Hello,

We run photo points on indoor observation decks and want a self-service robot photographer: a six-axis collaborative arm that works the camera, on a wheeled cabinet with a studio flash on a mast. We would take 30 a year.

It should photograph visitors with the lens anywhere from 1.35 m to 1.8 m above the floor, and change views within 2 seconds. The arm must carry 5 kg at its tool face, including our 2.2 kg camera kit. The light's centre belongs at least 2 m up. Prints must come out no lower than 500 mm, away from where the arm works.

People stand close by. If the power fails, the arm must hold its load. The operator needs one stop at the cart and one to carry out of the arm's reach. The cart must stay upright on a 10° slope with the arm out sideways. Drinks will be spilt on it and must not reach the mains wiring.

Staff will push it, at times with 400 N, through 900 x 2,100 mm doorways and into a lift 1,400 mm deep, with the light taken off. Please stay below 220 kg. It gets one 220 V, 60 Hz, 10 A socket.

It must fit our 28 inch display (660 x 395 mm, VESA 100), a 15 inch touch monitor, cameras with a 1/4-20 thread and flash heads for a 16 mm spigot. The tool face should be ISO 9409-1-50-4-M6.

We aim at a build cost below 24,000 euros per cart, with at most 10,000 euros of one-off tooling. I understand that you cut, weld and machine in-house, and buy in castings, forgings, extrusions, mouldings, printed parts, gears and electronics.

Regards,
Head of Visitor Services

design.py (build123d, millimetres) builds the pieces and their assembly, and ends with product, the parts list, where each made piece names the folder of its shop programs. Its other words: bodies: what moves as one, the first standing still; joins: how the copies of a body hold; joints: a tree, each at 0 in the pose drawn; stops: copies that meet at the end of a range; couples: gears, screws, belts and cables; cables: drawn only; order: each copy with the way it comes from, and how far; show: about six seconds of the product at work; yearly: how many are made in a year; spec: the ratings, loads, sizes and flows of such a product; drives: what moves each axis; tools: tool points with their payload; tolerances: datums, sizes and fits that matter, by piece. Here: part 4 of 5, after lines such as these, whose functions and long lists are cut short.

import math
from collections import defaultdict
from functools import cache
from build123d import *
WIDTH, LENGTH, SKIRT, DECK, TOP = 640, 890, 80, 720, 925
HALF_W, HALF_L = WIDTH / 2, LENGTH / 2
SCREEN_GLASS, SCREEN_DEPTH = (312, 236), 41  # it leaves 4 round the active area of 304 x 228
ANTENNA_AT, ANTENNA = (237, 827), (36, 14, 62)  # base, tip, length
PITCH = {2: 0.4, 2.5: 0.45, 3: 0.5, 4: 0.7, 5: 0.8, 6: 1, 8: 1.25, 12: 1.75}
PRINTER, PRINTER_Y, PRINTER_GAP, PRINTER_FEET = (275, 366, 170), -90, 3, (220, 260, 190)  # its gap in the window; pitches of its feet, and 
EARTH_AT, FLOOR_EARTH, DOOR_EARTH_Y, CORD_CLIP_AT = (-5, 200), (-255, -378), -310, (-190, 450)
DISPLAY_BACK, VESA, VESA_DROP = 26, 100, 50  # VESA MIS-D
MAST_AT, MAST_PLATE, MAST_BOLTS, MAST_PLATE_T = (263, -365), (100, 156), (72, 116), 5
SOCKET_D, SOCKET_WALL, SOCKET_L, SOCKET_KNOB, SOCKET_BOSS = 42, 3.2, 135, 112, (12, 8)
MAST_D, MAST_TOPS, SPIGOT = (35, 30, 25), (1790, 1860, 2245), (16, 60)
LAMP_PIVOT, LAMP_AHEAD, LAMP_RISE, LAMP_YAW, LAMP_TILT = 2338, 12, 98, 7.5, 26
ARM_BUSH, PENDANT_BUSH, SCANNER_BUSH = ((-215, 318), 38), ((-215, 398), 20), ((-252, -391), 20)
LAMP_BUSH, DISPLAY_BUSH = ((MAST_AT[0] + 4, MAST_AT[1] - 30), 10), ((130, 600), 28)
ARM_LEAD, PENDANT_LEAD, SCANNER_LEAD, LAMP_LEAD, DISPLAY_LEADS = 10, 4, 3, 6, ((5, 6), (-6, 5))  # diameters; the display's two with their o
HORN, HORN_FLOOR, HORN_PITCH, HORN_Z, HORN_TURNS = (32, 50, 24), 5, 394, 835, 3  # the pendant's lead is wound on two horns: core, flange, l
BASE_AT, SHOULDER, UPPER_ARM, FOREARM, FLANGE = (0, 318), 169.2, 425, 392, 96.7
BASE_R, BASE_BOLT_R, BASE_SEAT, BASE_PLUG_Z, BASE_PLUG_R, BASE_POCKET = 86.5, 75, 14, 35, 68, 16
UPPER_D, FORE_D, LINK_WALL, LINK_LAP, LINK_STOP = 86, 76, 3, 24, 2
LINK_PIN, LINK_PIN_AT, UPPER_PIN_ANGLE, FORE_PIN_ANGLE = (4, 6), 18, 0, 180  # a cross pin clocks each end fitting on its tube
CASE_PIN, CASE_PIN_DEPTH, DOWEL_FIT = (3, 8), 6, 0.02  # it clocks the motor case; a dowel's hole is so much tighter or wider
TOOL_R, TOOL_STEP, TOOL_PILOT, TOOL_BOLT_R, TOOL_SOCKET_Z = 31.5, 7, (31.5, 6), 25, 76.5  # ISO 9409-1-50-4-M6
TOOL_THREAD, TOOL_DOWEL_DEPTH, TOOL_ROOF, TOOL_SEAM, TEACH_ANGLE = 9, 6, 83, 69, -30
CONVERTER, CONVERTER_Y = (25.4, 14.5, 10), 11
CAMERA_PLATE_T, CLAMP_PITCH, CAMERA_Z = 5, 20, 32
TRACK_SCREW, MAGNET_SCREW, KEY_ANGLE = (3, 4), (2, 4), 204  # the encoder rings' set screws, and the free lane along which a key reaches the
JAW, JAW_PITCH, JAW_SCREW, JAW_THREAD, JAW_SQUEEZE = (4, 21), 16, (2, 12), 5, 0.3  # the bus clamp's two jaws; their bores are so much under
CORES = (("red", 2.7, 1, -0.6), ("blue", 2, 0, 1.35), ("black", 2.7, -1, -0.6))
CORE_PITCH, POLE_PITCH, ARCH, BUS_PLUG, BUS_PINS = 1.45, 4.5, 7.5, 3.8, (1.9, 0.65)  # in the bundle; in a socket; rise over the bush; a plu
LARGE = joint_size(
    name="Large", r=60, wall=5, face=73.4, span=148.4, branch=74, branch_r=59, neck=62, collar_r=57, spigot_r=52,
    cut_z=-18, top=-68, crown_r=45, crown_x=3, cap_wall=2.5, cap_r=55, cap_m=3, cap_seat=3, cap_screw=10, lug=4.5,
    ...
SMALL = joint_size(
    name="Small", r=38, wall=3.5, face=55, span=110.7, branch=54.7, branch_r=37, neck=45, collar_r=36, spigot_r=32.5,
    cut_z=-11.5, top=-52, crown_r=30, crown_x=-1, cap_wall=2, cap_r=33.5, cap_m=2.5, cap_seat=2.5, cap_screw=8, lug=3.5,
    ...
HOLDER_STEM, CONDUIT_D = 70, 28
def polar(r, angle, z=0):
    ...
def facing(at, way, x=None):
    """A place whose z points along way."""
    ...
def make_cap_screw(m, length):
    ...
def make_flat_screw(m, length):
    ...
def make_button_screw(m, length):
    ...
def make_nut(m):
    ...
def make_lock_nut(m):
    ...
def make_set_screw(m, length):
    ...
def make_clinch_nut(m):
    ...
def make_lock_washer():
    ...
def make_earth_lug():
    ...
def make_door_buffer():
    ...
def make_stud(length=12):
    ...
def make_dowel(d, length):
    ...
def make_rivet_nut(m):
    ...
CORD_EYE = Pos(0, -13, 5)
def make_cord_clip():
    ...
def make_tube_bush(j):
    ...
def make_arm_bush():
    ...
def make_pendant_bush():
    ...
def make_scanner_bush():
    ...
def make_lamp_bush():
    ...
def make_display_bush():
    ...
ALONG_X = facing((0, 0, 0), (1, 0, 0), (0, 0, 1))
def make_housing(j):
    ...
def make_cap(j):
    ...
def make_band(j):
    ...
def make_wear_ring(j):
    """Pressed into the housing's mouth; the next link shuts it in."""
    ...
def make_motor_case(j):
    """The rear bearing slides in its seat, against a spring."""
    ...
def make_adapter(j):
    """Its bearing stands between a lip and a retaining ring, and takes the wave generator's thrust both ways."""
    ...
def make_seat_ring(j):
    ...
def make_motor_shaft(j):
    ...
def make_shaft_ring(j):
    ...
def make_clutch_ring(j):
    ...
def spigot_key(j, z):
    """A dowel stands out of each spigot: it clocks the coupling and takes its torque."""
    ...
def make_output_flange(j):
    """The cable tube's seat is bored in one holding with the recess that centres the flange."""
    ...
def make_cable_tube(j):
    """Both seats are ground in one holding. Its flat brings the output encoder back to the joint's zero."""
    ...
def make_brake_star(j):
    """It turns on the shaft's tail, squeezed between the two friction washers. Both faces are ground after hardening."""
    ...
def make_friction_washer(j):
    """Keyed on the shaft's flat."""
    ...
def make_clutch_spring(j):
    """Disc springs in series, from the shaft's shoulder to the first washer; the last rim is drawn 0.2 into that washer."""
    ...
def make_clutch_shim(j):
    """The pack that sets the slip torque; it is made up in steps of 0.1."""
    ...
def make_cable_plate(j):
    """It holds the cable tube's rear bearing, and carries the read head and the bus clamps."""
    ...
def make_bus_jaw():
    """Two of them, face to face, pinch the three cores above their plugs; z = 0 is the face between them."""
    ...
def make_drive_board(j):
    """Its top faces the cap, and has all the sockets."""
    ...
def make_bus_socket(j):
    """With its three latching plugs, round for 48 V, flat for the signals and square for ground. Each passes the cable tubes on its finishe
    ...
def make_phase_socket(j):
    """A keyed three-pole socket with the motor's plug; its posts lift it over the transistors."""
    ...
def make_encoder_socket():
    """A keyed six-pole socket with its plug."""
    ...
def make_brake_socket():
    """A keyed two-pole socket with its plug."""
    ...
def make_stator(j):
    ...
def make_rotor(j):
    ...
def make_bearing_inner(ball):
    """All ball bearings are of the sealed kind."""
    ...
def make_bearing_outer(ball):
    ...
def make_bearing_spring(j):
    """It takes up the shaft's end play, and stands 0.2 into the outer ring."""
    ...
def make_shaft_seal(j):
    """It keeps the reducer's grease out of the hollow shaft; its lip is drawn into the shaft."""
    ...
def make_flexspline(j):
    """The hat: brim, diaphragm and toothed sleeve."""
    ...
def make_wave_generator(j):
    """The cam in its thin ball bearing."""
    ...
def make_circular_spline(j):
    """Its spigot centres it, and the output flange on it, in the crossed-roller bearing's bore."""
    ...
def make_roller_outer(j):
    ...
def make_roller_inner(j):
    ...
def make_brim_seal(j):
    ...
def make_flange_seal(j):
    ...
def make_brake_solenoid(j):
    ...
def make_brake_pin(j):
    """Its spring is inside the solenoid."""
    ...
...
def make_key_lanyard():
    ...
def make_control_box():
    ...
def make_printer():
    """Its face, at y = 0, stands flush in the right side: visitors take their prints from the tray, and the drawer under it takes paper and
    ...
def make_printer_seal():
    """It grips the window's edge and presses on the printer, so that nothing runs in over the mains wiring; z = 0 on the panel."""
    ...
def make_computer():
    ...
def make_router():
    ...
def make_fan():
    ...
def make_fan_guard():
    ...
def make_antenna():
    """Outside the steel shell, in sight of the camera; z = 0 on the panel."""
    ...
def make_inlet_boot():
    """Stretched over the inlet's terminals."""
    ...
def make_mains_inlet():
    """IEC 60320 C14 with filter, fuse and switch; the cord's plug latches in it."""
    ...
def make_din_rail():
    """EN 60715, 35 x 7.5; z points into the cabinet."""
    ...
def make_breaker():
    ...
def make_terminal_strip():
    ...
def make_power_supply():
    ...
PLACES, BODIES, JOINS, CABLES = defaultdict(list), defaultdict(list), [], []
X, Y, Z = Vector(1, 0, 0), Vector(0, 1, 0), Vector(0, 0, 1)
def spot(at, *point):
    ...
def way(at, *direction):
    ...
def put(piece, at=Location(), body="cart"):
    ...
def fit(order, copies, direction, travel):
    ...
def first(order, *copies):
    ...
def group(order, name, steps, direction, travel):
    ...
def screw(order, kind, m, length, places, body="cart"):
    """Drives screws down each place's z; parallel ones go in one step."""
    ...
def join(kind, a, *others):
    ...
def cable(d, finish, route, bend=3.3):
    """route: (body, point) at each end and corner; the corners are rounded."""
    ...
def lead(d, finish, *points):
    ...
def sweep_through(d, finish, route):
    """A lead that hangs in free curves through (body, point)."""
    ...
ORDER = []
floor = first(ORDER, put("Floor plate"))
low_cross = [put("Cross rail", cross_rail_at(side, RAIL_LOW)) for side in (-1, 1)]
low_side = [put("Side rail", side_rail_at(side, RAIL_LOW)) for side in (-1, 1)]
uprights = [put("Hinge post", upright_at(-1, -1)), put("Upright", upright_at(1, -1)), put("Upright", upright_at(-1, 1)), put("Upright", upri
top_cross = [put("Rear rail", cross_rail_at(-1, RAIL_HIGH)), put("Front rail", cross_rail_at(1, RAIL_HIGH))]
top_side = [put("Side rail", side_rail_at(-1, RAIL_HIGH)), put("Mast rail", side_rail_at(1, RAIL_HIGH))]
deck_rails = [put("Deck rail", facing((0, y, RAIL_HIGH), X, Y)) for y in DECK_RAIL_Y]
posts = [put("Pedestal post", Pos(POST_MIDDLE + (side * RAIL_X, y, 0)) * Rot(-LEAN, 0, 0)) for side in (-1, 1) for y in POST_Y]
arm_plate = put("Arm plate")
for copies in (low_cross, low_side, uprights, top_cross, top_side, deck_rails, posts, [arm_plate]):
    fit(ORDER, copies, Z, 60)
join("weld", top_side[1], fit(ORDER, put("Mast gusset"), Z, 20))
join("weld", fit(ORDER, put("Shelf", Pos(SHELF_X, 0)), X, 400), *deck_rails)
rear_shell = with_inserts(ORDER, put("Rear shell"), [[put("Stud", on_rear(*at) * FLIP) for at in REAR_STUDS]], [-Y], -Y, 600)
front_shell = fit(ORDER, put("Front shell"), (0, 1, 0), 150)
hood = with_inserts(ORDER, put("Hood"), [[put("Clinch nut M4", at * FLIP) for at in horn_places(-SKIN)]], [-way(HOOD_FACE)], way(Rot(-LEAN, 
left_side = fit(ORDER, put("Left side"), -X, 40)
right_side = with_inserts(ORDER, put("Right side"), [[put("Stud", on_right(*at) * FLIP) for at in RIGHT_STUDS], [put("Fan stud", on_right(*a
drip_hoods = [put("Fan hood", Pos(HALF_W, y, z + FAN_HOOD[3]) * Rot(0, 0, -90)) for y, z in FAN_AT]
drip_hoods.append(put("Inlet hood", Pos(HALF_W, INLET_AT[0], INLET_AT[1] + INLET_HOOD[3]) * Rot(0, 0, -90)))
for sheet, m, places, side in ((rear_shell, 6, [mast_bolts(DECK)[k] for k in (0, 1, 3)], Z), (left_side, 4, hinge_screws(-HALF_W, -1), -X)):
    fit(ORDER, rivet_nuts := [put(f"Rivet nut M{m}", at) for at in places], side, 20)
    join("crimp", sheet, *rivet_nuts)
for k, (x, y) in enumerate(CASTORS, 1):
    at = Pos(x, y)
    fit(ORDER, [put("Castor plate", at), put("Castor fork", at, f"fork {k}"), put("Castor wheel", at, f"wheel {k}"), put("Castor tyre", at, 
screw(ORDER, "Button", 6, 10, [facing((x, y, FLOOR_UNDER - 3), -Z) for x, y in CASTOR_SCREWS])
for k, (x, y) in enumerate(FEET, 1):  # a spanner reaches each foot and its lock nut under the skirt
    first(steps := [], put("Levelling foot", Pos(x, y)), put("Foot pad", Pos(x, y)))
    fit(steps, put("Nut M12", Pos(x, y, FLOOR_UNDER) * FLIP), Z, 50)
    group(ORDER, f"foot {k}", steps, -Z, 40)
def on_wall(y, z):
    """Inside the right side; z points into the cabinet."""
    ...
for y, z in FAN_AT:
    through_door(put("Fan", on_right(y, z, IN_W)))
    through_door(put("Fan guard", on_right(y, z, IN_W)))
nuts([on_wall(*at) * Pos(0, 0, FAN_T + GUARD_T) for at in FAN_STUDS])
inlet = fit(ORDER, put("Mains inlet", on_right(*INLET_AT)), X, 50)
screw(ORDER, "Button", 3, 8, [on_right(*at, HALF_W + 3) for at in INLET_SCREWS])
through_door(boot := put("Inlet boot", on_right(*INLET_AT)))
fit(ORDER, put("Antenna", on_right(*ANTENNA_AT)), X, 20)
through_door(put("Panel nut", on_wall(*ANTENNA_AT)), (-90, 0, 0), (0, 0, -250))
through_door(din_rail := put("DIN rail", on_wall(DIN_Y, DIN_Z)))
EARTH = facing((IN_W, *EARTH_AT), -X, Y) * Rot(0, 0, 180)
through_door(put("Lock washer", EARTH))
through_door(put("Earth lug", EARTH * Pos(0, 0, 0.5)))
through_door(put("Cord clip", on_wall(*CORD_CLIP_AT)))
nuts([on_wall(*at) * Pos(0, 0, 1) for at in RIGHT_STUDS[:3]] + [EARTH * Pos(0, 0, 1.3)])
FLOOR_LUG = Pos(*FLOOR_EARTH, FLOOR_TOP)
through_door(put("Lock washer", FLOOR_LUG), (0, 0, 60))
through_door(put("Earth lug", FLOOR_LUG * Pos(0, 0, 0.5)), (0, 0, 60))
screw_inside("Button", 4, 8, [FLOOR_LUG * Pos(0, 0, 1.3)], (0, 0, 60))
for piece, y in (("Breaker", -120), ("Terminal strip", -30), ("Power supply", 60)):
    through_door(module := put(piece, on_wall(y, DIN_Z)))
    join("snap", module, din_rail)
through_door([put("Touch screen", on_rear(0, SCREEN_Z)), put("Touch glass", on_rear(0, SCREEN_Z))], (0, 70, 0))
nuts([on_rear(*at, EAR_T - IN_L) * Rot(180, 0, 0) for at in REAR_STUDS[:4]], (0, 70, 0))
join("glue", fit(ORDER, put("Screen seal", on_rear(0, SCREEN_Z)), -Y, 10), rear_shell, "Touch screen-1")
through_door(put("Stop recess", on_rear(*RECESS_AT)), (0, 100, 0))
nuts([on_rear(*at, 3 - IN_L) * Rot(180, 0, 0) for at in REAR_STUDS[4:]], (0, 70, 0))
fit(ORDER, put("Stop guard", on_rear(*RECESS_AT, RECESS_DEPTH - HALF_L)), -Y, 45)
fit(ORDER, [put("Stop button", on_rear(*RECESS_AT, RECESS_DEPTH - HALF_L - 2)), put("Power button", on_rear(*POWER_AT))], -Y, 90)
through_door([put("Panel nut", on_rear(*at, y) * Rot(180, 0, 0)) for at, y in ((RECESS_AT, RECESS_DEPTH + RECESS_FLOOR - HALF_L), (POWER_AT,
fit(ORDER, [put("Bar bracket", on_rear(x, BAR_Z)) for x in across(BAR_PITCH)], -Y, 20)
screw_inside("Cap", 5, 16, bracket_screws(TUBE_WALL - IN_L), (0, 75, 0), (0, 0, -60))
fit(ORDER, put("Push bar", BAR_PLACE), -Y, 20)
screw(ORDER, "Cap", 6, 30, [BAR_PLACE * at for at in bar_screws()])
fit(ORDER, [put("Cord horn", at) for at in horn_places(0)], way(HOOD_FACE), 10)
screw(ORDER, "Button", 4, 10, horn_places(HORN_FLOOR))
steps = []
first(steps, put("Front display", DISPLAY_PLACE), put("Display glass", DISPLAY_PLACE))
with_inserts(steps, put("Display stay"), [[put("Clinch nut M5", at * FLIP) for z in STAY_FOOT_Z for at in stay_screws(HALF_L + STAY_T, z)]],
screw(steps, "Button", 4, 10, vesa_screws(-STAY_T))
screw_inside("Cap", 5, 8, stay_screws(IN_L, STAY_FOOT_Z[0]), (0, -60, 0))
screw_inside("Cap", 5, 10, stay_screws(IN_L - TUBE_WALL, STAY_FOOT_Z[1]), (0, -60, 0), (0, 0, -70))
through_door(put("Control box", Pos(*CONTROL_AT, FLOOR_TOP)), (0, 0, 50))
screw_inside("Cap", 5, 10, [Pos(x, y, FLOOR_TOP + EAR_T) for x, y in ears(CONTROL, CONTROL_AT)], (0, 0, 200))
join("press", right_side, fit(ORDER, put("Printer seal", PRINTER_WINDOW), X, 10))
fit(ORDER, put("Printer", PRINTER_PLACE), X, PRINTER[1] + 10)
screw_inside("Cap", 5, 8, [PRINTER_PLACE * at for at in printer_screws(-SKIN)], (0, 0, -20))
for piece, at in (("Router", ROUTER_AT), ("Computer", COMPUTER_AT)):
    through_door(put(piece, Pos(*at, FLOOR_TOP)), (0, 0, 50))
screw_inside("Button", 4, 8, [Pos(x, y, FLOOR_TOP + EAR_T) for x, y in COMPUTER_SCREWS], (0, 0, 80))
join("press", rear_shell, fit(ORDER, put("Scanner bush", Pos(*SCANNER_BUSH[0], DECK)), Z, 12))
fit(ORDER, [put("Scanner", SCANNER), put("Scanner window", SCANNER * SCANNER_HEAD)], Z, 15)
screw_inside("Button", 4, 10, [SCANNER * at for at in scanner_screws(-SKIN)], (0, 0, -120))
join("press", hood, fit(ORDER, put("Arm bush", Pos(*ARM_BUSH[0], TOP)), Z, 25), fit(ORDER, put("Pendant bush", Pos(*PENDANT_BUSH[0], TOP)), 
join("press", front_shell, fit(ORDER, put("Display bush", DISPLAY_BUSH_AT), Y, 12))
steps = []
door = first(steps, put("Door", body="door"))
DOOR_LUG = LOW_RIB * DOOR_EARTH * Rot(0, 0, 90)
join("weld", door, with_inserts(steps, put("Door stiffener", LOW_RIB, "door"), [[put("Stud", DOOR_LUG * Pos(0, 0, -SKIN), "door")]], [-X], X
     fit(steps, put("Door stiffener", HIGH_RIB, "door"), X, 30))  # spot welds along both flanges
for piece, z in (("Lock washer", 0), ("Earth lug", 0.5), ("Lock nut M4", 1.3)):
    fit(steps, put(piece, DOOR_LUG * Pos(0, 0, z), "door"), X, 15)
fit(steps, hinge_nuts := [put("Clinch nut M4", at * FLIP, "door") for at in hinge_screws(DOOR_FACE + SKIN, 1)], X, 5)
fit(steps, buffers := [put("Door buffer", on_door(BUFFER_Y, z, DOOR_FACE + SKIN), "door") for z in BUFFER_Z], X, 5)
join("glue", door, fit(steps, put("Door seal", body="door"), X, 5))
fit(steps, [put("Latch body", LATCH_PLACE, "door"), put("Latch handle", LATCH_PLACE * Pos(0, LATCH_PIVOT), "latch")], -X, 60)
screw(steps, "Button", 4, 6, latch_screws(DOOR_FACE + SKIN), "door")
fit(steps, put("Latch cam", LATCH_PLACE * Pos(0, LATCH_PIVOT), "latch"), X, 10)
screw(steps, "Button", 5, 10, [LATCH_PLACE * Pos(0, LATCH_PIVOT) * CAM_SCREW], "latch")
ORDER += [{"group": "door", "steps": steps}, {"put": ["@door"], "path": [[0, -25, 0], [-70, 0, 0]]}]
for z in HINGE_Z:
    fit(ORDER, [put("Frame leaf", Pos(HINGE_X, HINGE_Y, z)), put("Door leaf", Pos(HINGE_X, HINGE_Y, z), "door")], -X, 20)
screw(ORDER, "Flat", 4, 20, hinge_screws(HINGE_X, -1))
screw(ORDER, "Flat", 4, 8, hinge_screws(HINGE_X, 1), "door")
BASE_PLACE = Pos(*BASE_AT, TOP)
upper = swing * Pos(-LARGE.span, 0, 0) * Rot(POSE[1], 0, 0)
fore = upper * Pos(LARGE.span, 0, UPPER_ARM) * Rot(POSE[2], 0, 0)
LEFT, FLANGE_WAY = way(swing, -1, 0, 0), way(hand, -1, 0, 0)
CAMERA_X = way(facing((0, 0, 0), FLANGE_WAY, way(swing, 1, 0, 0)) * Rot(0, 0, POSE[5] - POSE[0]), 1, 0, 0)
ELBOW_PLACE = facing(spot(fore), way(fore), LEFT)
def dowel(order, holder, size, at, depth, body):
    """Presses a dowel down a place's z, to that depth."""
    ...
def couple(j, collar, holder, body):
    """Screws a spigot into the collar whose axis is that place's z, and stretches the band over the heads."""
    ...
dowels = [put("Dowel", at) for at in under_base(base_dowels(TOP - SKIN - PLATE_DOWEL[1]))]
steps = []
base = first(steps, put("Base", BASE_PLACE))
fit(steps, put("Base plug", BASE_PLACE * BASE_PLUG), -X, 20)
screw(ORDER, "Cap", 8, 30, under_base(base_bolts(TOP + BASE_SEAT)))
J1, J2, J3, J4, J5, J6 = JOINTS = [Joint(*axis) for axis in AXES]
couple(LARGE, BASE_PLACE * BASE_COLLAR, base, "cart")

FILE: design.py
group(ORDER, "joint 2", J2.steps, LEFT, 30)
couple(LARGE, J1.at * ALONG_X, J1.housing, "shoulder")


def on_link(link, along, *heading):
    return facing(spot(link, 0, 0, along), way(link), way(link, *heading, 0))


def end_fitting(order, tube, piece, j, collar, pin, body):
    """Bonds a fitting to its tube. The cross pin sets its angle while the glue cures, and stays in."""
    at = collar * Pos(0, 0, j.branch)
    fitting = fit(order, put(piece, at, body), -way(at), 30)
    join("glue", tube, fitting)
    dowel(order, fitting, LINK_PIN, at * pin, LINK_PIN[1], body)
    dowel(order, fitting, j.key, at * spigot_key(j, j.screw_row - j.branch), j.key_depth, body)


ROOT, FAR = J2.at * ALONG_X, J3.at * ALONG_X
UPPER_HOLDER, FORE_HOLDER = on_link(upper, 130, -0.25, -0.97), on_link(fore, 128, 0.87, 0.5)
steps = []

upper_tube = first(steps, put("Upper tube", ROOT * Pos(0, 0, LARGE.branch + LINK_STOP), "upper arm"))
join("clamp", upper_tube, *[fit(steps, put(piece, at, "upper arm"), -way(upper), 100) for piece, at in (("Upper holder", UPPER_HOLDER), ("Upper strap", on_link(upper, 107, 0.5, -0.87)))])
for end in (ROOT, FAR):
    end_fitting(steps, upper_tube, "Upper flange", LARGE, end, flange_pin(UPPER_D, UPPER_PIN_ANGLE), "upper arm")
group(ORDER, "upper tube", steps, way(ROOT), 30)
couple(LARGE, ROOT, J2.housing, "upper arm")
group(ORDER, "joint 3", J3.steps, way(ROOT), 30)
couple(LARGE, FAR, J3.housing, "upper arm")

elbow = fit(ORDER, put("Elbow", ELBOW_PLACE, "forearm"), -LEFT, 30)
couple(LARGE, ELBOW_PLACE * ALONG_X, elbow, "forearm")
FAR = J4.at * ALONG_X
steps = []
forearm_tube = first(steps, put("Forearm tube", ELBOW_PLACE * Pos(0, 0, LARGE.branch + LINK_STOP), "forearm"))
join("clamp", forearm_tube, fit(steps, put("Forearm holder", FORE_HOLDER, "forearm"), -way(fore), 100), fit(steps, put("Forearm strap", on_link(fore, 290, 0.6, -0.8), "forearm"), way(fore), 70))
end_fitting(steps, forearm_tube, "Forearm flange", LARGE, ELBOW_PLACE, flange_pin(FORE_D, FORE_PIN_ANGLE), "forearm")
end_fitting(steps, forearm_tube, "Forearm nose", SMALL, FAR, NOSE_PIN, "forearm")
group(ORDER, "forearm tube", steps, way(fore), 30)
couple(LARGE, ELBOW_PLACE, elbow, "forearm")
group(ORDER, "joint 4", J4.steps, way(fore), 30)
couple(SMALL, FAR, J4.housing, "forearm")
for number, inner, outer in ((5, J4, J5), (6, J5, J6)):
    group(ORDER, f"joint {number}", outer.steps, inner.out, 30)
    couple(SMALL, outer.at * ALONG_X, outer.housing, outer.body)

TOOL = J6.output_at
CAMERA = TOOL * Pos(0, 0, FLANGE)
tool_flange = first(steps := [], put("Tool flange", TOOL, "tool"))
join("glue", tool_flange, fit(steps, put("Tool converter", TOOL, "tool"), -FLANGE_WAY, 30))  # the flange is its heat sink
group(ORDER, "flange", steps, FLANGE_WAY, 20)
couple(SMALL, TOOL * TOOL_COLLAR, tool_flange, "tool")
fit(ORDER, put("Tool socket", TOOL * TOOL_SOCKET, "tool"), way(TOOL * TOOL_SOCKET), 15)
fit(ORDER, put("Teach button", TOOL * TEACH_BUTTON, "tool"), way(TOOL * TEACH_BUTTON), 15)
for each in JOINTS:
    each.close(ORDER)
fit(ORDER, put("Elbow cap", ELBOW_PLACE, "forearm"), way(ELBOW_PLACE * ELBOW_SEAM), 20)
screw(ORDER, "Cap", LARGE.cap_m, LARGE.cap_screw, [ELBOW_PLACE * p * Pos(0, 0, LARGE.cap_seat) for p in elbow_places()], "forearm")

join("press", tool_flange, fit(ORDER, put("Tool dowel", CAMERA * Pos(0, TOOL_BOLT_R, -TOOL_DOWEL_DEPTH), "tool"), FLANGE_WAY, 15))  # m6 in H7, a transition fit that the clamp shuts in
fit(ORDER, put("Camera bracket", CAMERA, "tool"), FLANGE_WAY, 15)
screw(ORDER, "Flat", 6, 12, [CAMERA * p for p in tool_bolts(CAMERA_PLATE_T - 0.1)], "tool")
clamp = fit(ORDER, put("Camera clamp", CAMERA, "tool"), FLANGE_WAY, 15)
screw(ORDER, "Flat", 5, 25, [CAMERA * p for p in clamp_screws(CLAMP_TOP - 0.5)], "tool")
steps = []
camera = first(steps, put("Camera", CAMERA, "tool"), put("Lens", CAMERA, "tool"), put("Lens glass", CAMERA, "tool"))
camera_plate = fit(steps, put("Camera plate", CAMERA, "tool"), -FLANGE_WAY, 90)
fit(steps, put("Tripod screw", CAMERA * facing((LENS_X, 0, CLAMP_TOP + 4), -Z), "tool"), -FLANGE_WAY, 20)
join("snap", camera, fit(steps, put("Flash trigger", CAMERA, "tool"), way(CAMERA, 0, -1, 0), 25))  # its sprung pin drops into the shoe
group(ORDER, "camera", steps, CAMERA_X, 130)
join("clamp", clamp, camera_plate)

# the conduit runs through both holders; a ring grips its corrugation and moves with the upper arm
GUARD_AT, GUARD_WAY = Vector(150, -10, 1024), Vector(0.5, -0.3, 0.8).normalized()
fit(ORDER, put("Conduit guard", facing(GUARD_AT, GUARD_WAY), "upper arm"), GUARD_WAY, 40)


def clasped(at, d, eye, body):
    centre, heading = spot(at, d / 2 + HOLDER_STEM, 0, 0), way(at, *eye).normalized()
    return [(body, centre + heading * step) for step in (-45, 0, 45)]


sweep_through(CONDUIT_D, "black plastic", [("upper arm", (-347, 250, 1132)), ("upper arm", (-280, 205, 1080)), *clasped(UPPER_HOLDER, UPPER_D, UPPER_EYE, "upper arm"), ("upper arm", (-45, 98, 983)), ("upper arm", (62, 35, 966)),
                                           *[("upper arm", GUARD_AT + GUARD_WAY * step) for step in (-15, 0, 15)], ("forearm", (163, -42, 1140)), *clasped(FORE_HOLDER, FORE_D, FORE_EYE, "forearm"),
                                           ("forearm", (40, 215, 1278)), ("forearm", (-22, 300, 1269)), ("forearm", (-88, 390, 1228))])

# ---------------------------------------------------------------- mast, flash and the things on the deck
MAST = Pos(*MAST_AT)
steps = []
mast_foot = first(steps, put("Mast foot"))
SOCKET_PLACE = MAST * Pos(0, 0, DECK + MAST_PLATE_T)
mast_socket = fit(steps, put("Mast socket", SOCKET_PLACE), Z, 20)
join("weld", mast_socket, mast_foot, fit(steps, put("Weld nut", SOCKET_PLACE * SOCKET_THREAD), way(SOCKET_THREAD), 10))  # TIG fillets
group(ORDER, "mast foot", steps, Z, 20)
screw(ORDER, "Flat", 6, 20, mast_bolts(DECK + MAST_PLATE_T))
join("press", mast_foot, fit(ORDER, put("Lamp bush", Pos(*LAMP_BUSH[0], DECK + MAST_PLATE_T)), Z, 12))
COLUMN = MAST * Rot(0, 0, KNOB_ANGLE)
fit(ORDER, [put("Mast column", COLUMN), put("Mast middle", COLUMN, "middle"), put("Mast riser", COLUMN, "riser")], Z, SOCKET_L + 10)
for piece, at, reach, twist, body in (("Socket knob", SOCKET_PLACE * SOCKET_THREAD, (SOCKET_D - MAST_D[0]) / 2, 50, "cart"),
                                      ("Wing knob", COLUMN * collar_knob(0), 18.5, 65, "cart"), ("Wing knob", COLUMN * collar_knob(1), 18.5, 8, "middle")):
    fit(ORDER, put(piece, at * Pos(0, 0, -reach) * Rot(0, 0, twist), body), way(at), 25)
YOKE = MAST * Pos(0, 0, LAMP_PIVOT) * Rot(0, 0, LAMP_YAW)
TILT = YOKE * Pos(0, LAMP_AHEAD)
LAMP = TILT * Rot(-LAMP_TILT, 0, 0)
fit(ORDER, [put("Lamp yoke", YOKE, "yoke"), put("Tilt lever", TILT * ALONG_X * Rot(0, 0, 15), "yoke"), put("Flash head", LAMP, "lamp")], Z, 45)
fit(ORDER, put("Yoke knob", YOKE * YOKE_KNOB * Pos(0, 0, -4), "yoke"), way(YOKE * YOKE_KNOB), 15)
fit(ORDER, [put("Speed ring", LAMP, "lamp"), put("Softbox", LAMP, "lamp"), put("Diffuser", LAMP, "lamp")], way(LAMP, 0, 1, 0), 80)
fit(ORDER, put("Ring knob", LAMP * RING_KNOB * Pos(0, 0, -18), "lamp"), way(LAMP * RING_KNOB), 25)

PENDANT = Pos(-283, 290, TOP)
for copies, under in (([put("Sign foot", Pos(-255, -286, DECK)), put("Sign pane", Pos(-255, -286, DECK))], rear_shell),
                      ([put("Leaflets", Pos(-220, -156, DECK))], rear_shell), ([put("Keyboard", Pos(190, 332, TOP) * Rot(0, 0, -8))], hood), ([put("Key lanyard", Pos(-175, 255, TOP))], hood),
                      ([put("Pendant", PENDANT), *(put(piece, PENDANT * Pos(0, -68, 22)) for piece in ("Pendant collar", "Pendant button"))], hood)):
    join("rests", fit(ORDER, copies, Z, 15), under)


# ---------------------------------------------------------------- cables
def bend_away(body, corner, coming, going, reach, side, lift):
    """Where a core turns a square corner of the bundle, and where it lies so far beyond the corner."""
    beside = corner + coming.cross(going) * side * CORE_PITCH - coming * lift
    return [(body, beside + going * lift), (body, beside + going * reach)]


# the arm's bus, from the base's socket from board to board and on to the tool's converter; each core is fed through with its plug on
for colour, d, *lie in CORES:
    side, lift = lie
    crossing = [("upper arm", spot(upper, 4 * lift - 10 * (side > 0), 0, UPPER_ARM / 2))]  # the two branches face each other, so the cores change sides
    for route in (J1.by_tube(*lie, -X) + bend_away("cart", spot(BASE_PLACE, 0, 0, BASE_PLUG_Z), -Z, -X, BASE_PLUG_R - 12, *lie),
                  J2.by_tube(*lie, J1.out) + J1.by_branch(*lie)[::-1],
                  J2.by_branch(*lie) + crossing + J3.by_branch(*lie)[::-1],
                  J3.by_tube(*lie, way(fore)) + bend_away("forearm", spot(fore), J3.out, way(fore), FOREARM / 2, *lie) + J4.by_branch(*lie)[::-1],
                  J4.by_tube(*lie, J5.out) + J5.by_branch(*lie)[::-1],
                  J5.by_tube(*lie, J6.out) + J6.by_branch(*lie)[::-1],
                  J6.by_tube(*lie, way(TOOL, 0, 1, 0)) + bend_away("tool", spot(TOOL, 0, 0, TOOL_ROOF - 4), J6.out, way(TOOL, 0, 1, 0), CONVERTER_Y, *lie)):
        cable(d, colour + " plastic", route)
cable(3, "black rubber", [("tool", spot(TOOL, x, y, TOOL_SOCKET_Z)) for x, y in ((8, CONVERTER_Y), (8, -2), (0, -14))] + [("tool", spot(TOOL * TOOL_SOCKET, 0, 0, -8))])
cable(1.5, "grey plastic", [("tool", spot(TOOL, 11.5, y, TOOL_SOCKET_Z)) for y in (CONVERTER_Y, 2)] + [("tool", spot(TOOL * TEACH_BUTTON, 0, 0, z)) for z in (-18, -10)])
cable(3, "black rubber", [("tool", spot(CAMERA, *p)) for p in ((0, -48, TOOL_SOCKET_Z - FLANGE), (0, -60, TOOL_SOCKET_Z - FLANGE), (-50, -42, 16), (-68, 0, 56), (-45, 0, 70))])
# mains
MAINS, SIGNAL, LOW_VOLT = "grey rubber", "blue plastic", "black rubber"
PRINTER_BACK, SCREEN_BACK = HALF_W - PRINTER[1], SCREEN_DEPTH - HALF_L
lead(7, MAINS, (278, -330, 350), (228, -330, 350), (228, -200, 262), (285, -120, 262), (285, -120, 308))  # inlet to breaker: live and neutral
lead(3, "green plastic", (278, -330, 366), (215, -330, 366), (215, -190, 290), (303, -50, 285), (303, -50, 320))  # the inlet's earth, straight to the terminals
lead(6, MAINS, (275, -128, 392), (275, -128, 420), (275, -78, 420), (275, -78, 380))  # breaker to terminals
lead(7, MAINS, (285, -30, 320), (285, -30, 200), (270, 130, 160), (210, 130, 160))  # control box
lead(6, MAINS, (275, -75, 320), (275, -75, 220), (220, -85, 130), (0, -85, 130))  # computer
lead(6, MAINS, (285, 15, 320), (285, 15, 275), (285, 67, 275), (285, 67, 305))  # 12 V supply
lead(3, "green plastic", (300, -5, 320), (300, -5, 280), tuple(spot(EARTH, 0, 45, 2.75)), tuple(spot(EARTH, 0, 18, 2.75)))  # earth to the shell's stud
cable(3, "green plastic", [("cart", spot(FLOOR_LUG, 0, 18, 2.75)), ("cart", spot(FLOOR_LUG, 0, 60, 2.75)), ("cart", (-245, -300, 180)), ("door", (-255, -320, 265)),
                           ("door", spot(DOOR_LUG, 30, 62, 20)), ("door", spot(DOOR_LUG, 0, 50, 2.75)), ("door", spot(DOOR_LUG, 0, 18, 2.75))], 4)  # the door's earth, with slack for its swing
lead(6, MAINS, (272, -5, 380), (272, -5, 445), (-100, -5, 445), (-100, -5, 520), (PRINTER_BACK, -5, 520))  # printer
lead(6, MAINS, (275, 15, 380), (275, 15, 435), (200, 130, 450), (135, 340, 600), (135, 490, 600), tuple(spot(DISPLAY_PLACE, -135, -50, -70)), tuple(spot(DISPLAY_PLACE, -135, -50, -DISPLAY_BACK)))  # front display
# signals
cable(ARM_LEAD, "black rubber", [("cart", p) for p in ((210, 290, 200), (262, 290, 200), (262, 290, 520), (-215, 240, 620), (-215, 240, 760), (-215, 318, 850), (-215, 318, TOP + BASE_PLUG_Z),
                                                       spot(BASE_PLACE * BASE_PLUG, 0, 0, 88))])  # the arm's cable
# the pendant's lead: 3 m of it lie outside the grommet, wound on the two horns, so that the pendant and its stop button can be carried out of the arm's reach
BIGHT = (HORN[0] + PENDANT_LEAD) / 2
WOUND = [spot(HOOD_FACE, x * (HORN_PITCH / 2 + BIGHT), y * BIGHT, 3 + 1.4 * k) for k, (x, y) in enumerate(HORN_TURNS * ((1, -1), (-1, -1), (-1, 1), (1, 1)))][:-1]
cable(PENDANT_LEAD, "black rubber", [("cart", p) for p in ((210, 255, 235), (235, 255, 235), (235, 255, 500), (-190, 210, 600), (-190, 290, 800), (*PENDANT_BUSH[0], 870), (*PENDANT_BUSH[0], 947),
                                                           spot(HOOD_FACE, -PENDANT_BUSH[0][0], 128, 3), *WOUND, spot(HOOD_FACE, 245, BIGHT, 18), spot(HOOD_FACE, 245, 123, 18),
                                                           spot(PENDANT, 0, 125, 11), spot(PENDANT, 0, 90, 11))], BIGHT / PENDANT_LEAD)
lead(4, "yellow plastic", (210, 170, 235), (237, 170, 235), (237, 170, 320), (170, 100, 410), (170, -290, 410), (237, -320, 578), (237, -365, 578))  # stop button, two channels
lead(4, SIGNAL, (210, 210, 240), (248, 210, 240), (248, -10, 200), (150, -50, 104), (150, -120, 104))  # control box to router
lead(4, SIGNAL, (80, -160, 108), (0, -160, 108))  # router to computer
lead(5, "black rubber", (HALF_W - 13, *ANTENNA_AT), (250, *ANTENNA_AT), (150, 150, 600), (140, 110, 400), (125, -160, 300), (125, -160, 118))  # the antenna's coaxial lead to the router
lead(4, SIGNAL, (-80, -65, 135), (-80, -40, 135), (-80, -40, 560), (PRINTER_BACK, -40, 560))  # printer
lead(5, SIGNAL, (-80, -255, 130), (-80, -330, 130), (-80, -330, 420), (-80, SCREEN_BACK, 420))  # touch screen: video and touch over USB-C
lead(SCANNER_LEAD, SIGNAL, (-120, -255, 130), (-120, -300, 130), (*SCANNER_BUSH[0], 600), (*SCANNER_BUSH[0], DECK + 4))  # scanner
lead(3, SIGNAL, (-20, -255, 130), (-20, -300, 130), (239, -350, 465), (239, -413, 465))  # power button
lead(5, SIGNAL, (-130, -65, 135), (-130, -10, 135), (-130, 140, 530), (124, 380, 600), (124, 490, 600), tuple(spot(DISPLAY_PLACE, -124, -50, -70)), tuple(spot(DISPLAY_PLACE, -124, -50, -DISPLAY_BACK)))  # display signal
# 12 V
for x, colour in ((-1.2, "red plastic"), (1.2, "black plastic")):
    lead(2, colour, (290 + x, 72, 395), (290 + x, 72, 440), (305 + x, 150, 560), (305 + x, 190, 560))  # outlet fan
    lead(2, colour, (240 + x, 52, 305), (240 + x, 52, 250), (240 + x, -150, 230 + x), (305 + x, -205, 230 + x), (305 + x, -240, 230 + x))  # inlet fan
lead(3, LOW_VOLT, (220, 70, 305), (220, 70, 280), (110, -40, 230), (110, -50, 104), (110, -120, 104))  # router
lead(3, LOW_VOLT, (225, 55, 395), (225, 55, 425), (80, -340, 430), (80, SCREEN_BACK, 430))  # touch screen
# the flash's lead: through its clip and a spare coil for the mast's full height, through the deck, up round the mast and in an arch into the lamp's back
CLIP = on_wall(*CORD_CLIP_AT) * CORD_EYE
SPARE = [(308 - 2.5 * k, -325 - 65 * math.sin(k * math.pi / 2), 500 - 65 * math.cos(k * math.pi / 2)) for k in range(14)]
sweep_through(LAMP_LEAD, "black rubber", [("cart", p) for p in ((295, -50, 380), (295, -50, 402), (303, -85, 432), *(spot(CLIP, x, 0, 0) for x in (-30, -8, 8, 30)), *SPARE, (271, -393, 590), (*LAMP_BUSH[0], 660), (*LAMP_BUSH[0], 700), (*LAMP_BUSH[0], 745), (*LAMP_BUSH[0], 790))]
              + [("cart", spot(MAST, *polar(r, a, z))) for r, a, z in ((27, -80, 900), (24, -70, 1100), (23, -110, 1300), (23, -160, 1480), (24, -215, 1650), (29, -260, 1780))]
              + [("riser", spot(MAST, *polar(r, a, z))) for r, a, z in ((24, -290, 1950), (20, -310, 2120), (30, -320, 2250))]
              + [("lamp", spot(LAMP, *p)) for p in ((40, 26, -30), (66, 10, 50), (78, -60, 120), (74, -140, 164), (68, -214, 170), (58, -278, 148), (48, -332, 116), (36, -355, 76), (22, -330, 50), (14, -285, 58), LAMP_PLUG - 58 * Y)])


def copies(name, piece):
    return [at * piece for at in PLACES[name]]


if __name__ == "__main__":
    assembly = Compound(children=[
        *copies("Floor plate", make_floor_plate()),  # Floor plate
        *copies("Cross rail", make_cross_rail()),  # Cross rail
        *copies("Side rail", make_side_rail()),  # Side rail
        *copies("Hinge post", make_hinge_post()),  # Hinge post
        *copies("Upright", make_upright()),  # Upright
        *copies("Rear rail", make_rear_rail()),  # Rear rail
        *copies("Front rail", make_front_rail()),  # Front rail
        *copies("Mast rail", make_mast_rail()),  # Mast rail
        *copies("Deck rail", make_deck_rail()),  # Deck rail
        *copies("Pedestal post", make_pedestal_post()),  # Pedestal post
        *copies("Arm plate", make_arm_plate()),  # Arm plate
        *copies("Mast gusset", make_mast_gusset()),  # Mast gusset
        *copies("Rear shell", make_rear_shell()),  # Rear shell
        *copies("Stud", make_stud()),  # Stud
        *copies("Front shell", make_front_shell()),  # Front shell
        *copies("Hood", make_hood()),  # Hood
        *copies("Left side", make_left_side()),  # Left side
        *copies("Right side", make_right_side()),  # Right side
        *copies("Fan hood", make_fan_hood()),  # Fan hood
        *copies("Inlet hood", make_inlet_hood()),  # Inlet hood
        *copies("Clinch nut M3", make_clinch_nut(3)),  # Clinch nut M3
        *copies("Rivet nut M6", make_rivet_nut(6)),  # Rivet nut M6
        *copies("Rivet nut M4", make_rivet_nut(4)),  # Rivet nut M4
        *copies("Castor plate", make_castor_plate()),  # Castor plate
        *copies("Castor fork", make_castor_fork()),  # Castor fork
        *copies("Castor wheel", make_castor_wheel()),  # Castor wheel
        *copies("Castor tyre", make_castor_tyre()),  # Castor tyre
        *copies("Button screw M6x10", make_button_screw(6, 10)),  # Button screw M6x10
        *copies("Levelling foot", make_levelling_foot()),  # Levelling foot
        *copies("Foot pad", make_foot_pad()),  # Foot pad
        *copies("Nut M12", make_nut(12)),  # Nut M12
        *copies("Fan", make_fan()),  # Fan
        *copies("Fan guard", make_fan_guard()),  # Fan guard
        *copies("Fan stud", make_stud(35)),  # Fan stud
        *copies("Lock nut M4", make_lock_nut(4)),  # Lock nut M4
        *copies("Mains inlet", make_mains_inlet()),  # Mains inlet
        *copies("Inlet boot", make_inlet_boot()),  # Inlet boot
        *copies("Antenna", make_antenna()),  # Antenna
        *copies("Button screw M3x8", make_button_screw(3, 8)),  # Button screw M3x8
        *copies("DIN rail", make_din_rail()),  # DIN rail
        *copies("Lock washer", make_lock_washer()),  # Lock washer
        *copies("Earth lug", make_earth_lug()),  # Earth lug
        *copies("Cord clip", make_cord_clip()),  # Cord clip
        *copies("Button screw M4x8", make_button_screw(4, 8)),  # Button screw M4x8
        *copies("Breaker", make_breaker()),  # Breaker
        *copies("Terminal strip", make_terminal_strip()),  # Terminal strip
        *copies("Power supply", make_power_supply()),  # Power supply
        *copies("Touch screen", make_touch_screen()),  # Touch screen
        *copies("Touch glass", make_touch_glass()),  # Touch glass
        *copies("Screen seal", make_screen_seal()),  # Screen seal
        *copies("Stop recess", make_stop_recess()),  # Stop recess
        *copies("Stop guard", make_stop_guard()),  # Stop guard
        *copies("Stop button", make_stop_button()),  # Stop button
        *copies("Power button", make_power_button()),  # Power button
        *copies("Panel nut", make_panel_nut()),  # Panel nut
        *copies("Bar bracket", make_bar_bracket()),  # Bar bracket
        *copies("Cap screw M5x16", make_cap_screw(5, 16)),  # Cap screw M5x16
        *copies("Push bar", make_push_bar()),  # Push bar
        *copies("Cap screw M6x30", make_cap_screw(6, 30)),  # Cap screw M6x30
        *copies("Front display", make_front_display()),  # Front display
        *copies("Display glass", make_display_glass()),  # Display glass
        *copies("Display stay", make_display_stay()),  # Display stay
        *copies("Clinch nut M5", make_clinch_nut(5)),  # Clinch nut M5
        *copies("Button screw M4x10", make_button_screw(4, 10)),  # Button screw M4x10
        *copies("Cap screw M5x8", make_cap_screw(5, 8)),  # Cap screw M5x8
        *copies("Cap screw M5x10", make_cap_screw(5, 10)),  # Cap screw M5x10
        *copies("Control box", make_control_box()),  # Control box
        *copies("Printer", make_printer()),  # Printer
        *copies("Printer seal", make_printer_seal()),  # Printer seal
        *copies("Cord horn", make_cord_horn()),  # Cord horn
        *copies("Shelf", make_shelf()),  # Shelf
        *copies("Clinch nut M4", make_clinch_nut(4)),  # Clinch nut M4
        *copies("Router", make_router()),  # Router
        *copies("Computer", make_computer()),  # Computer
        *copies("Button screw M4x6", make_button_screw(4, 6)),  # Button screw M4x6
        *copies("Scanner bush", make_scanner_bush()),  # Scanner bush
        *copies("Scanner", make_scanner()),  # Scanner
        *copies("Scanner window", make_scanner_window()),  # Scanner window

        *copies("Arm bush", make_arm_bush()),  # Arm bush
        *copies("Pendant bush", make_pendant_bush()),  # Pendant bush
        *copies("Display bush", make_display_bush()),  # Display bush
        *copies("Door", make_door()),  # Door
        *copies("Door stiffener", make_door_stiffener()),  # Door stiffener
        *copies("Door buffer", make_door_buffer()),  # Door buffer
        *copies("Door seal", make_door_seal()),  # Door seal
        *copies("Latch body", make_latch_body()),  # Latch body
        *copies("Latch handle", make_latch_handle()),  # Latch handle
        *copies("Latch cam", make_latch_cam()),  # Latch cam
        *copies("Button screw M5x10", make_button_screw(5, 10)),  # Button screw M5x10
        *copies("Frame leaf", make_frame_leaf()),  # Frame leaf
        *copies("Door leaf", make_door_leaf()),  # Door leaf
        *copies("Flat screw M4x20", make_flat_screw(4, 20)),  # Flat screw M4x20
        *copies("Flat screw M4x8", make_flat_screw(4, 8)),  # Flat screw M4x8
        *copies("Dowel", make_dowel(6, 16)),  # Dowel
        *copies("Base", make_base()),  # Base
        *copies("Base plug", make_base_plug()),  # Base plug
        *copies("Cap screw M8x30", make_cap_screw(8, 30)),  # Cap screw M8x30
        *copies("Large housing", make_housing(LARGE)),  # Large housing
        *copies("Dowel 3x8", make_dowel(*CASE_PIN)),  # Dowel 3x8
        *copies("Dowel 5x10", make_dowel(*LARGE.key)),  # Dowel 5x10
        *copies("Large motor case", make_motor_case(LARGE)),  # Large motor case
        *copies("Large stator", make_stator(LARGE)),  # Large stator
        *copies("Large bearing spring", make_bearing_spring(LARGE)),  # Large bearing spring
        *copies("Large motor shaft", make_motor_shaft(LARGE)),  # Large motor shaft
        *copies("Large rotor", make_rotor(LARGE)),  # Large rotor
        *copies("Large bearing inner", make_bearing_inner(LARGE.ball)),  # Large bearing inner
        *copies("Large tube bearing inner", make_bearing_inner(LARGE.tube_ball)),  # Large tube bearing inner
        *copies("Large bearing outer", make_bearing_outer(LARGE.ball)),  # Large bearing outer
        *copies("Large tube bearing outer", make_bearing_outer(LARGE.tube_ball)),  # Large tube bearing outer
        *copies("Large adapter", make_adapter(LARGE)),  # Large adapter
        *copies("Large seat ring", make_seat_ring(LARGE)),  # Large seat ring
        *copies("Large shaft ring", make_shaft_ring(LARGE)),  # Large shaft ring
        *copies("Large brim seal", make_brim_seal(LARGE)),  # Large brim seal
        *copies("Large flexspline", make_flexspline(LARGE)),  # Large flexspline
        *copies("Large roller outer", make_roller_outer(LARGE)),  # Large roller outer
        *copies("Large roller inner", make_roller_inner(LARGE)),  # Large roller inner
        *copies("Cap screw M4x35", make_cap_screw(4, 35)),  # Cap screw M4x35
        *copies("Large wave generator", make_wave_generator(LARGE)),  # Large wave generator
        *copies("Large circular spline", make_circular_spline(LARGE)),  # Large circular spline
        *copies("Large flange seal", make_flange_seal(LARGE)),  # Large flange seal
        *copies("Large output flange", make_output_flange(LARGE)),  # Large output flange
        *copies("Large cable tube", make_cable_tube(LARGE)),  # Large cable tube
        *copies("Large tube bush", make_tube_bush(LARGE)),  # Large tube bush
        *copies("Large shaft seal", make_shaft_seal(LARGE)),  # Large shaft seal
        *copies("Cap screw M4x20", make_cap_screw(4, 20)),  # Cap screw M4x20
        *copies("Large wear ring", make_wear_ring(LARGE)),  # Large wear ring
        *copies("Large friction washer", make_friction_washer(LARGE)),  # Large friction washer
        *copies("Large brake star", make_brake_star(LARGE)),  # Large brake star
        *copies("Large clutch spring", make_clutch_spring(LARGE)),  # Large clutch spring
        *copies("Large clutch shim", make_clutch_shim(LARGE)),  # Large clutch shim
        *copies("Large clutch ring", make_clutch_ring(LARGE)),  # Large clutch ring
        *copies("Large motor encoder", make_motor_encoder(LARGE)),  # Large motor encoder
        *copies("Large brake solenoid", make_brake_solenoid(LARGE)),  # Large brake solenoid
        *copies("Large brake pin", make_brake_pin(LARGE)),  # Large brake pin
        *copies("Large spacer", make_spacer(LARGE)),  # Large spacer
        *copies("Large drive board", make_drive_board(LARGE)),  # Large drive board
        *copies("Large bus socket", make_bus_socket(LARGE)),  # Large bus socket
        *copies("Large phase socket", make_phase_socket(LARGE)),  # Large phase socket
        *copies("Brake socket", make_brake_socket()),  # Brake socket
        *copies("Encoder socket", make_encoder_socket()),  # Encoder socket
        *copies("Large output encoder", make_output_encoder(LARGE)),  # Large output encoder
        *copies("Set screw M2x4", make_set_screw(*MAGNET_SCREW)),  # Set screw M2x4
        *copies("Set screw M3x4", make_set_screw(*TRACK_SCREW)),  # Set screw M3x4
        *copies("Large cable plate", make_cable_plate(LARGE)),  # Large cable plate
        *copies("Large read head", make_read_head(LARGE)),  # Large read head
        *copies("Small housing", make_housing(SMALL)),  # Small housing
        *copies("Small motor case", make_motor_case(SMALL)),  # Small motor case
        *copies("Small stator", make_stator(SMALL)),  # Small stator
        *copies("Small bearing spring", make_bearing_spring(SMALL)),  # Small bearing spring
        *copies("Small motor shaft", make_motor_shaft(SMALL)),  # Small motor shaft
        *copies("Small rotor", make_rotor(SMALL)),  # Small rotor
        *copies("Small bearing inner", make_bearing_inner(SMALL.ball)),  # Small bearing inner
        *copies("Small tube bearing inner", make_bearing_inner(SMALL.tube_ball)),  # Small tube bearing inner
        *copies("Small bearing outer", make_bearing_outer(SMALL.ball)),  # Small bearing outer
        *copies("Small tube bearing outer", make_bearing_outer(SMALL.tube_ball)),  # Small tube bearing outer
        *copies("Small adapter", make_adapter(SMALL)),  # Small adapter
        *copies("Small seat ring", make_seat_ring(SMALL)),  # Small seat ring
        *copies("Small shaft ring", make_shaft_ring(SMALL)),  # Small shaft ring
        *copies("Small brim seal", make_brim_seal(SMALL)),  # Small brim seal
        *copies("Small flexspline", make_flexspline(SMALL)),  # Small flexspline
        *copies("Small roller outer", make_roller_outer(SMALL)),  # Small roller outer
        *copies("Small roller inner", make_roller_inner(SMALL)),  # Small roller inner
        *copies("Cap screw M3x25", make_cap_screw(3, 25)),  # Cap screw M3x25
        *copies("Small wave generator", make_wave_generator(SMALL)),  # Small wave generator
        *copies("Small circular spline", make_circular_spline(SMALL)),  # Small circular spline
        *copies("Small flange seal", make_flange_seal(SMALL)),  # Small flange seal
        *copies("Small output flange", make_output_flange(SMALL)),  # Small output flange
        *copies("Small cable tube", make_cable_tube(SMALL)),  # Small cable tube
        *copies("Small tube bush", make_tube_bush(SMALL)),  # Small tube bush
        *copies("Small shaft seal", make_shaft_seal(SMALL)),  # Small shaft seal
        *copies("Cap screw M3x16", make_cap_screw(3, 16)),  # Cap screw M3x16
        *copies("Small wear ring", make_wear_ring(SMALL)),  # Small wear ring
        *copies("Small friction washer", make_friction_washer(SMALL)),  # Small friction washer
        *copies("Small brake star", make_brake_star(SMALL)),  # Small brake star
        *copies("Small clutch spring", make_clutch_spring(SMALL)),  # Small clutch spring
        *copies("Small clutch shim", make_clutch_shim(SMALL)),  # Small clutch shim
        *copies("Small clutch ring", make_clutch_ring(SMALL)),  # Small clutch ring
        *copies("Small motor encoder", make_motor_encoder(SMALL)),  # Small motor encoder
        *copies("Small brake solenoid", make_brake_solenoid(SMALL)),  # Small brake solenoid
        *copies("Small brake pin", make_brake_pin(SMALL)),  # Small brake pin
        *copies("Cap screw M2x10", make_cap_screw(2, 10)),  # Cap screw M2x10
        *copies("Cap screw M2.5x10", make_cap_screw(2.5, 10)),  # Cap screw M2.5x10
        *copies("Bus jaw", make_bus_jaw()),  # Bus jaw
        *copies("Cap screw M2x12", make_cap_screw(*JAW_SCREW)),  # Cap screw M2x12
        *copies("Small spacer", make_spacer(SMALL)),  # Small spacer
        *copies("Small drive board", make_drive_board(SMALL)),  # Small drive board
        *copies("Small bus socket", make_bus_socket(SMALL)),  # Small bus socket
        *copies("Small phase socket", make_phase_socket(SMALL)),  # Small phase socket
        *copies("Small output encoder", make_output_encoder(SMALL)),  # Small output encoder
        *copies("Small cable plate", make_cable_plate(SMALL)),  # Small cable plate
        *copies("Small read head", make_read_head(SMALL)),  # Small read head
        *copies("Flat screw M4x10", make_flat_screw(4, 10)),  # Flat screw M4x10
        *copies("Large band", make_band(LARGE)),  # Large band
        *copies("Upper tube", make_upper_tube()),  # Upper tube
        *copies("Upper holder", make_upper_holder()),  # Upper holder
        *copies("Upper strap", make_upper_strap()),  # Upper strap
        *copies("Upper flange", make_upper_flange()),  # Upper flange
        *copies("Dowel 4x6", make_dowel(*LINK_PIN)),  # Dowel 4x6
        *copies("Elbow", make_elbow()),  # Elbow
        *copies("Forearm tube", make_forearm_tube()),  # Forearm tube
        *copies("Forearm holder", make_forearm_holder()),  # Forearm holder
        *copies("Forearm strap", make_forearm_strap()),  # Forearm strap
        *copies("Forearm flange", make_forearm_flange()),  # Forearm flange
        *copies("Forearm nose", make_forearm_nose()),  # Forearm nose
        *copies("Flat screw M3x8", make_flat_screw(3, 8)),  # Flat screw M3x8
        *copies("Small band", make_band(SMALL)),  # Small band
        *copies("Tool flange", make_tool_flange()),  # Tool flange
        *copies("Tool converter", make_tool_converter()),  # Tool converter
        *copies("Tool socket", make_tool_socket()),  # Tool socket
        *copies("Teach button", make_teach_button()),  # Teach button
        *copies("Large cap", make_cap(LARGE)),  # Large cap
        *copies("Cap screw M3x10", make_cap_screw(3, 10)),  # Cap screw M3x10
        *copies("Small cap", make_cap(SMALL)),  # Small cap
        *copies("Cap screw M2.5x8", make_cap_screw(2.5, 8)),  # Cap screw M2.5x8
        *copies("Elbow cap", make_elbow_cap()),  # Elbow cap
        *copies("Tool dowel", make_dowel(6, 10)),  # Tool dowel
        *copies("Camera bracket", make_camera_bracket()),  # Camera bracket
        *copies("Flat screw M6x12", make_flat_screw(6, 12)),  # Flat screw M6x12
        *copies("Camera clamp", make_camera_clamp()),  # Camera clamp
        *copies("Flat screw M5x25", make_flat_screw(5, 25)),  # Flat screw M5x25
        *copies("Camera", make_camera()),  # Camera
        *copies("Lens", make_lens()),  # Lens
        *copies("Lens glass", make_lens_glass()),  # Lens glass
        *copies("Camera plate", make_camera_plate()),  # Camera plate
        *copies("Tripod screw", make_tripod_screw()),  # Tripod screw
        *copies("Flash trigger", make_flash_trigger()),  # Flash trigger
        *copies("Conduit guard", make_conduit_guard()),  # Conduit guard
        *copies("Mast foot", make_mast_foot()),  # Mast foot
        *copies("Mast socket", make_mast_socket()),  # Mast socket
        *copies("Weld nut", make_weld_nut()),  # Weld nut
        *copies("Flat screw M6x20", make_flat_screw(6, 20)),  # Flat screw M6x20
        *copies("Lamp bush", make_lamp_bush()),  # Lamp bush
        *copies("Mast column", make_mast_column()),  # Mast column
        *copies("Mast middle", make_mast_middle()),  # Mast middle
        *copies("Mast riser", make_mast_riser()),  # Mast riser
        *copies("Wing knob", make_wing_knob()),  # Wing knob
        *copies("Socket knob", make_wing_knob()),  # Socket knob
        *copies("Lamp yoke", make_lamp_yoke()),  # Lamp yoke
        *copies("Tilt lever", make_tilt_lever()),  # Tilt lever
        *copies("Flash head", make_flash_head()),  # Flash head
        *copies("Yoke knob", make_yoke_knob()),  # Yoke knob
        *copies("Speed ring", make_speed_ring()),  # Speed ring
        *copies("Softbox", make_softbox()),  # Softbox
        *copies("Diffuser", make_diffuser()),  # Diffuser
        *copies("Ring knob", make_ring_knob()),  # Ring knob
        *copies("Sign foot", make_sign_foot()),  # Sign foot
        *copies("Sign pane", make_sign_pane()),  # Sign pane
        *copies("Leaflets", make_leaflets()),  # Leaflets
        *copies("Keyboard", make_keyboard()),  # Keyboard
        *copies("Key lanyard", make_key_lanyard()),  # Key lanyard
        *copies("Pendant", make_pendant()),  # Pendant
        *copies("Pendant collar", make_pendant_collar()),  # Pendant collar
        *copies("Pendant button", make_pendant_button()),  # Pendant button
    ])

# ================================================================ product
NAVY, ARM_GREY, TUBE_GREY, BLACK = "#14354d paint", "#77797c paint", "#3d3e41 paint", "#1b1b1d plastic"
BEARINGS = {(25, 37, 7): 6805, (15, 24, 5): 6802, (10, 19, 5): 6800}
PIECES = {}


def made(material, finish, *names, **more):
    PIECES.update({name: {"folder": name.lower().replace(" ", "_"), "material": material, "finish": finish, **more} for name in names})


def bought(what, name, finish, material, grams, **more):
    PIECES[name] = {"bought": what, "finish": finish, "material": material, "grams": grams, **more}


def thread(male, d, start, end, pitch=None):
    return {"male": male, "d": d, "pitch": pitch or PITCH[d], "from": list(start), "to": list(end)}


def tapped(places, m, depth, pitch=None):
    return [thread(False, m, spot(at), spot(at, 0, 0, -depth), pitch) for at in places]


made("mild steel S235", NAVY, "Floor plate", "Arm plate", "Cross rail", "Rear rail", "Front rail", "Side rail", "Mast rail", "Mast gusset", "Deck rail", "Upright", "Hinge post", "Pedestal post")
made("steel DC01", NAVY, "Rear shell", "Front shell", "Hood", "Left side", "Right side", "Door", "Door stiffener", "Display stay", "Shelf", "Fan hood", "Inlet hood")
made("aluminium 6061-T6", "aluminium", "Push bar", "Bar bracket")
made("stainless steel 304", "stainless steel", "Mast foot", "Mast socket")
made("PA12", "#b9b2a4 plastic", "Stop recess")
made("aluminium 6061-T6", ARM_GREY, "Base", "Tool flange")
made("aluminium A356", ARM_GREY, "Elbow")
made("aluminium 6061-T6", TUBE_GREY, "Upper tube", "Forearm tube", "Upper flange", "Forearm flange", "Forearm nose")
made("aluminium 6061-T6", "black paint", "Camera bracket")
made("PA12", BLACK, "Elbow cap", "Bus jaw", "Cord horn")
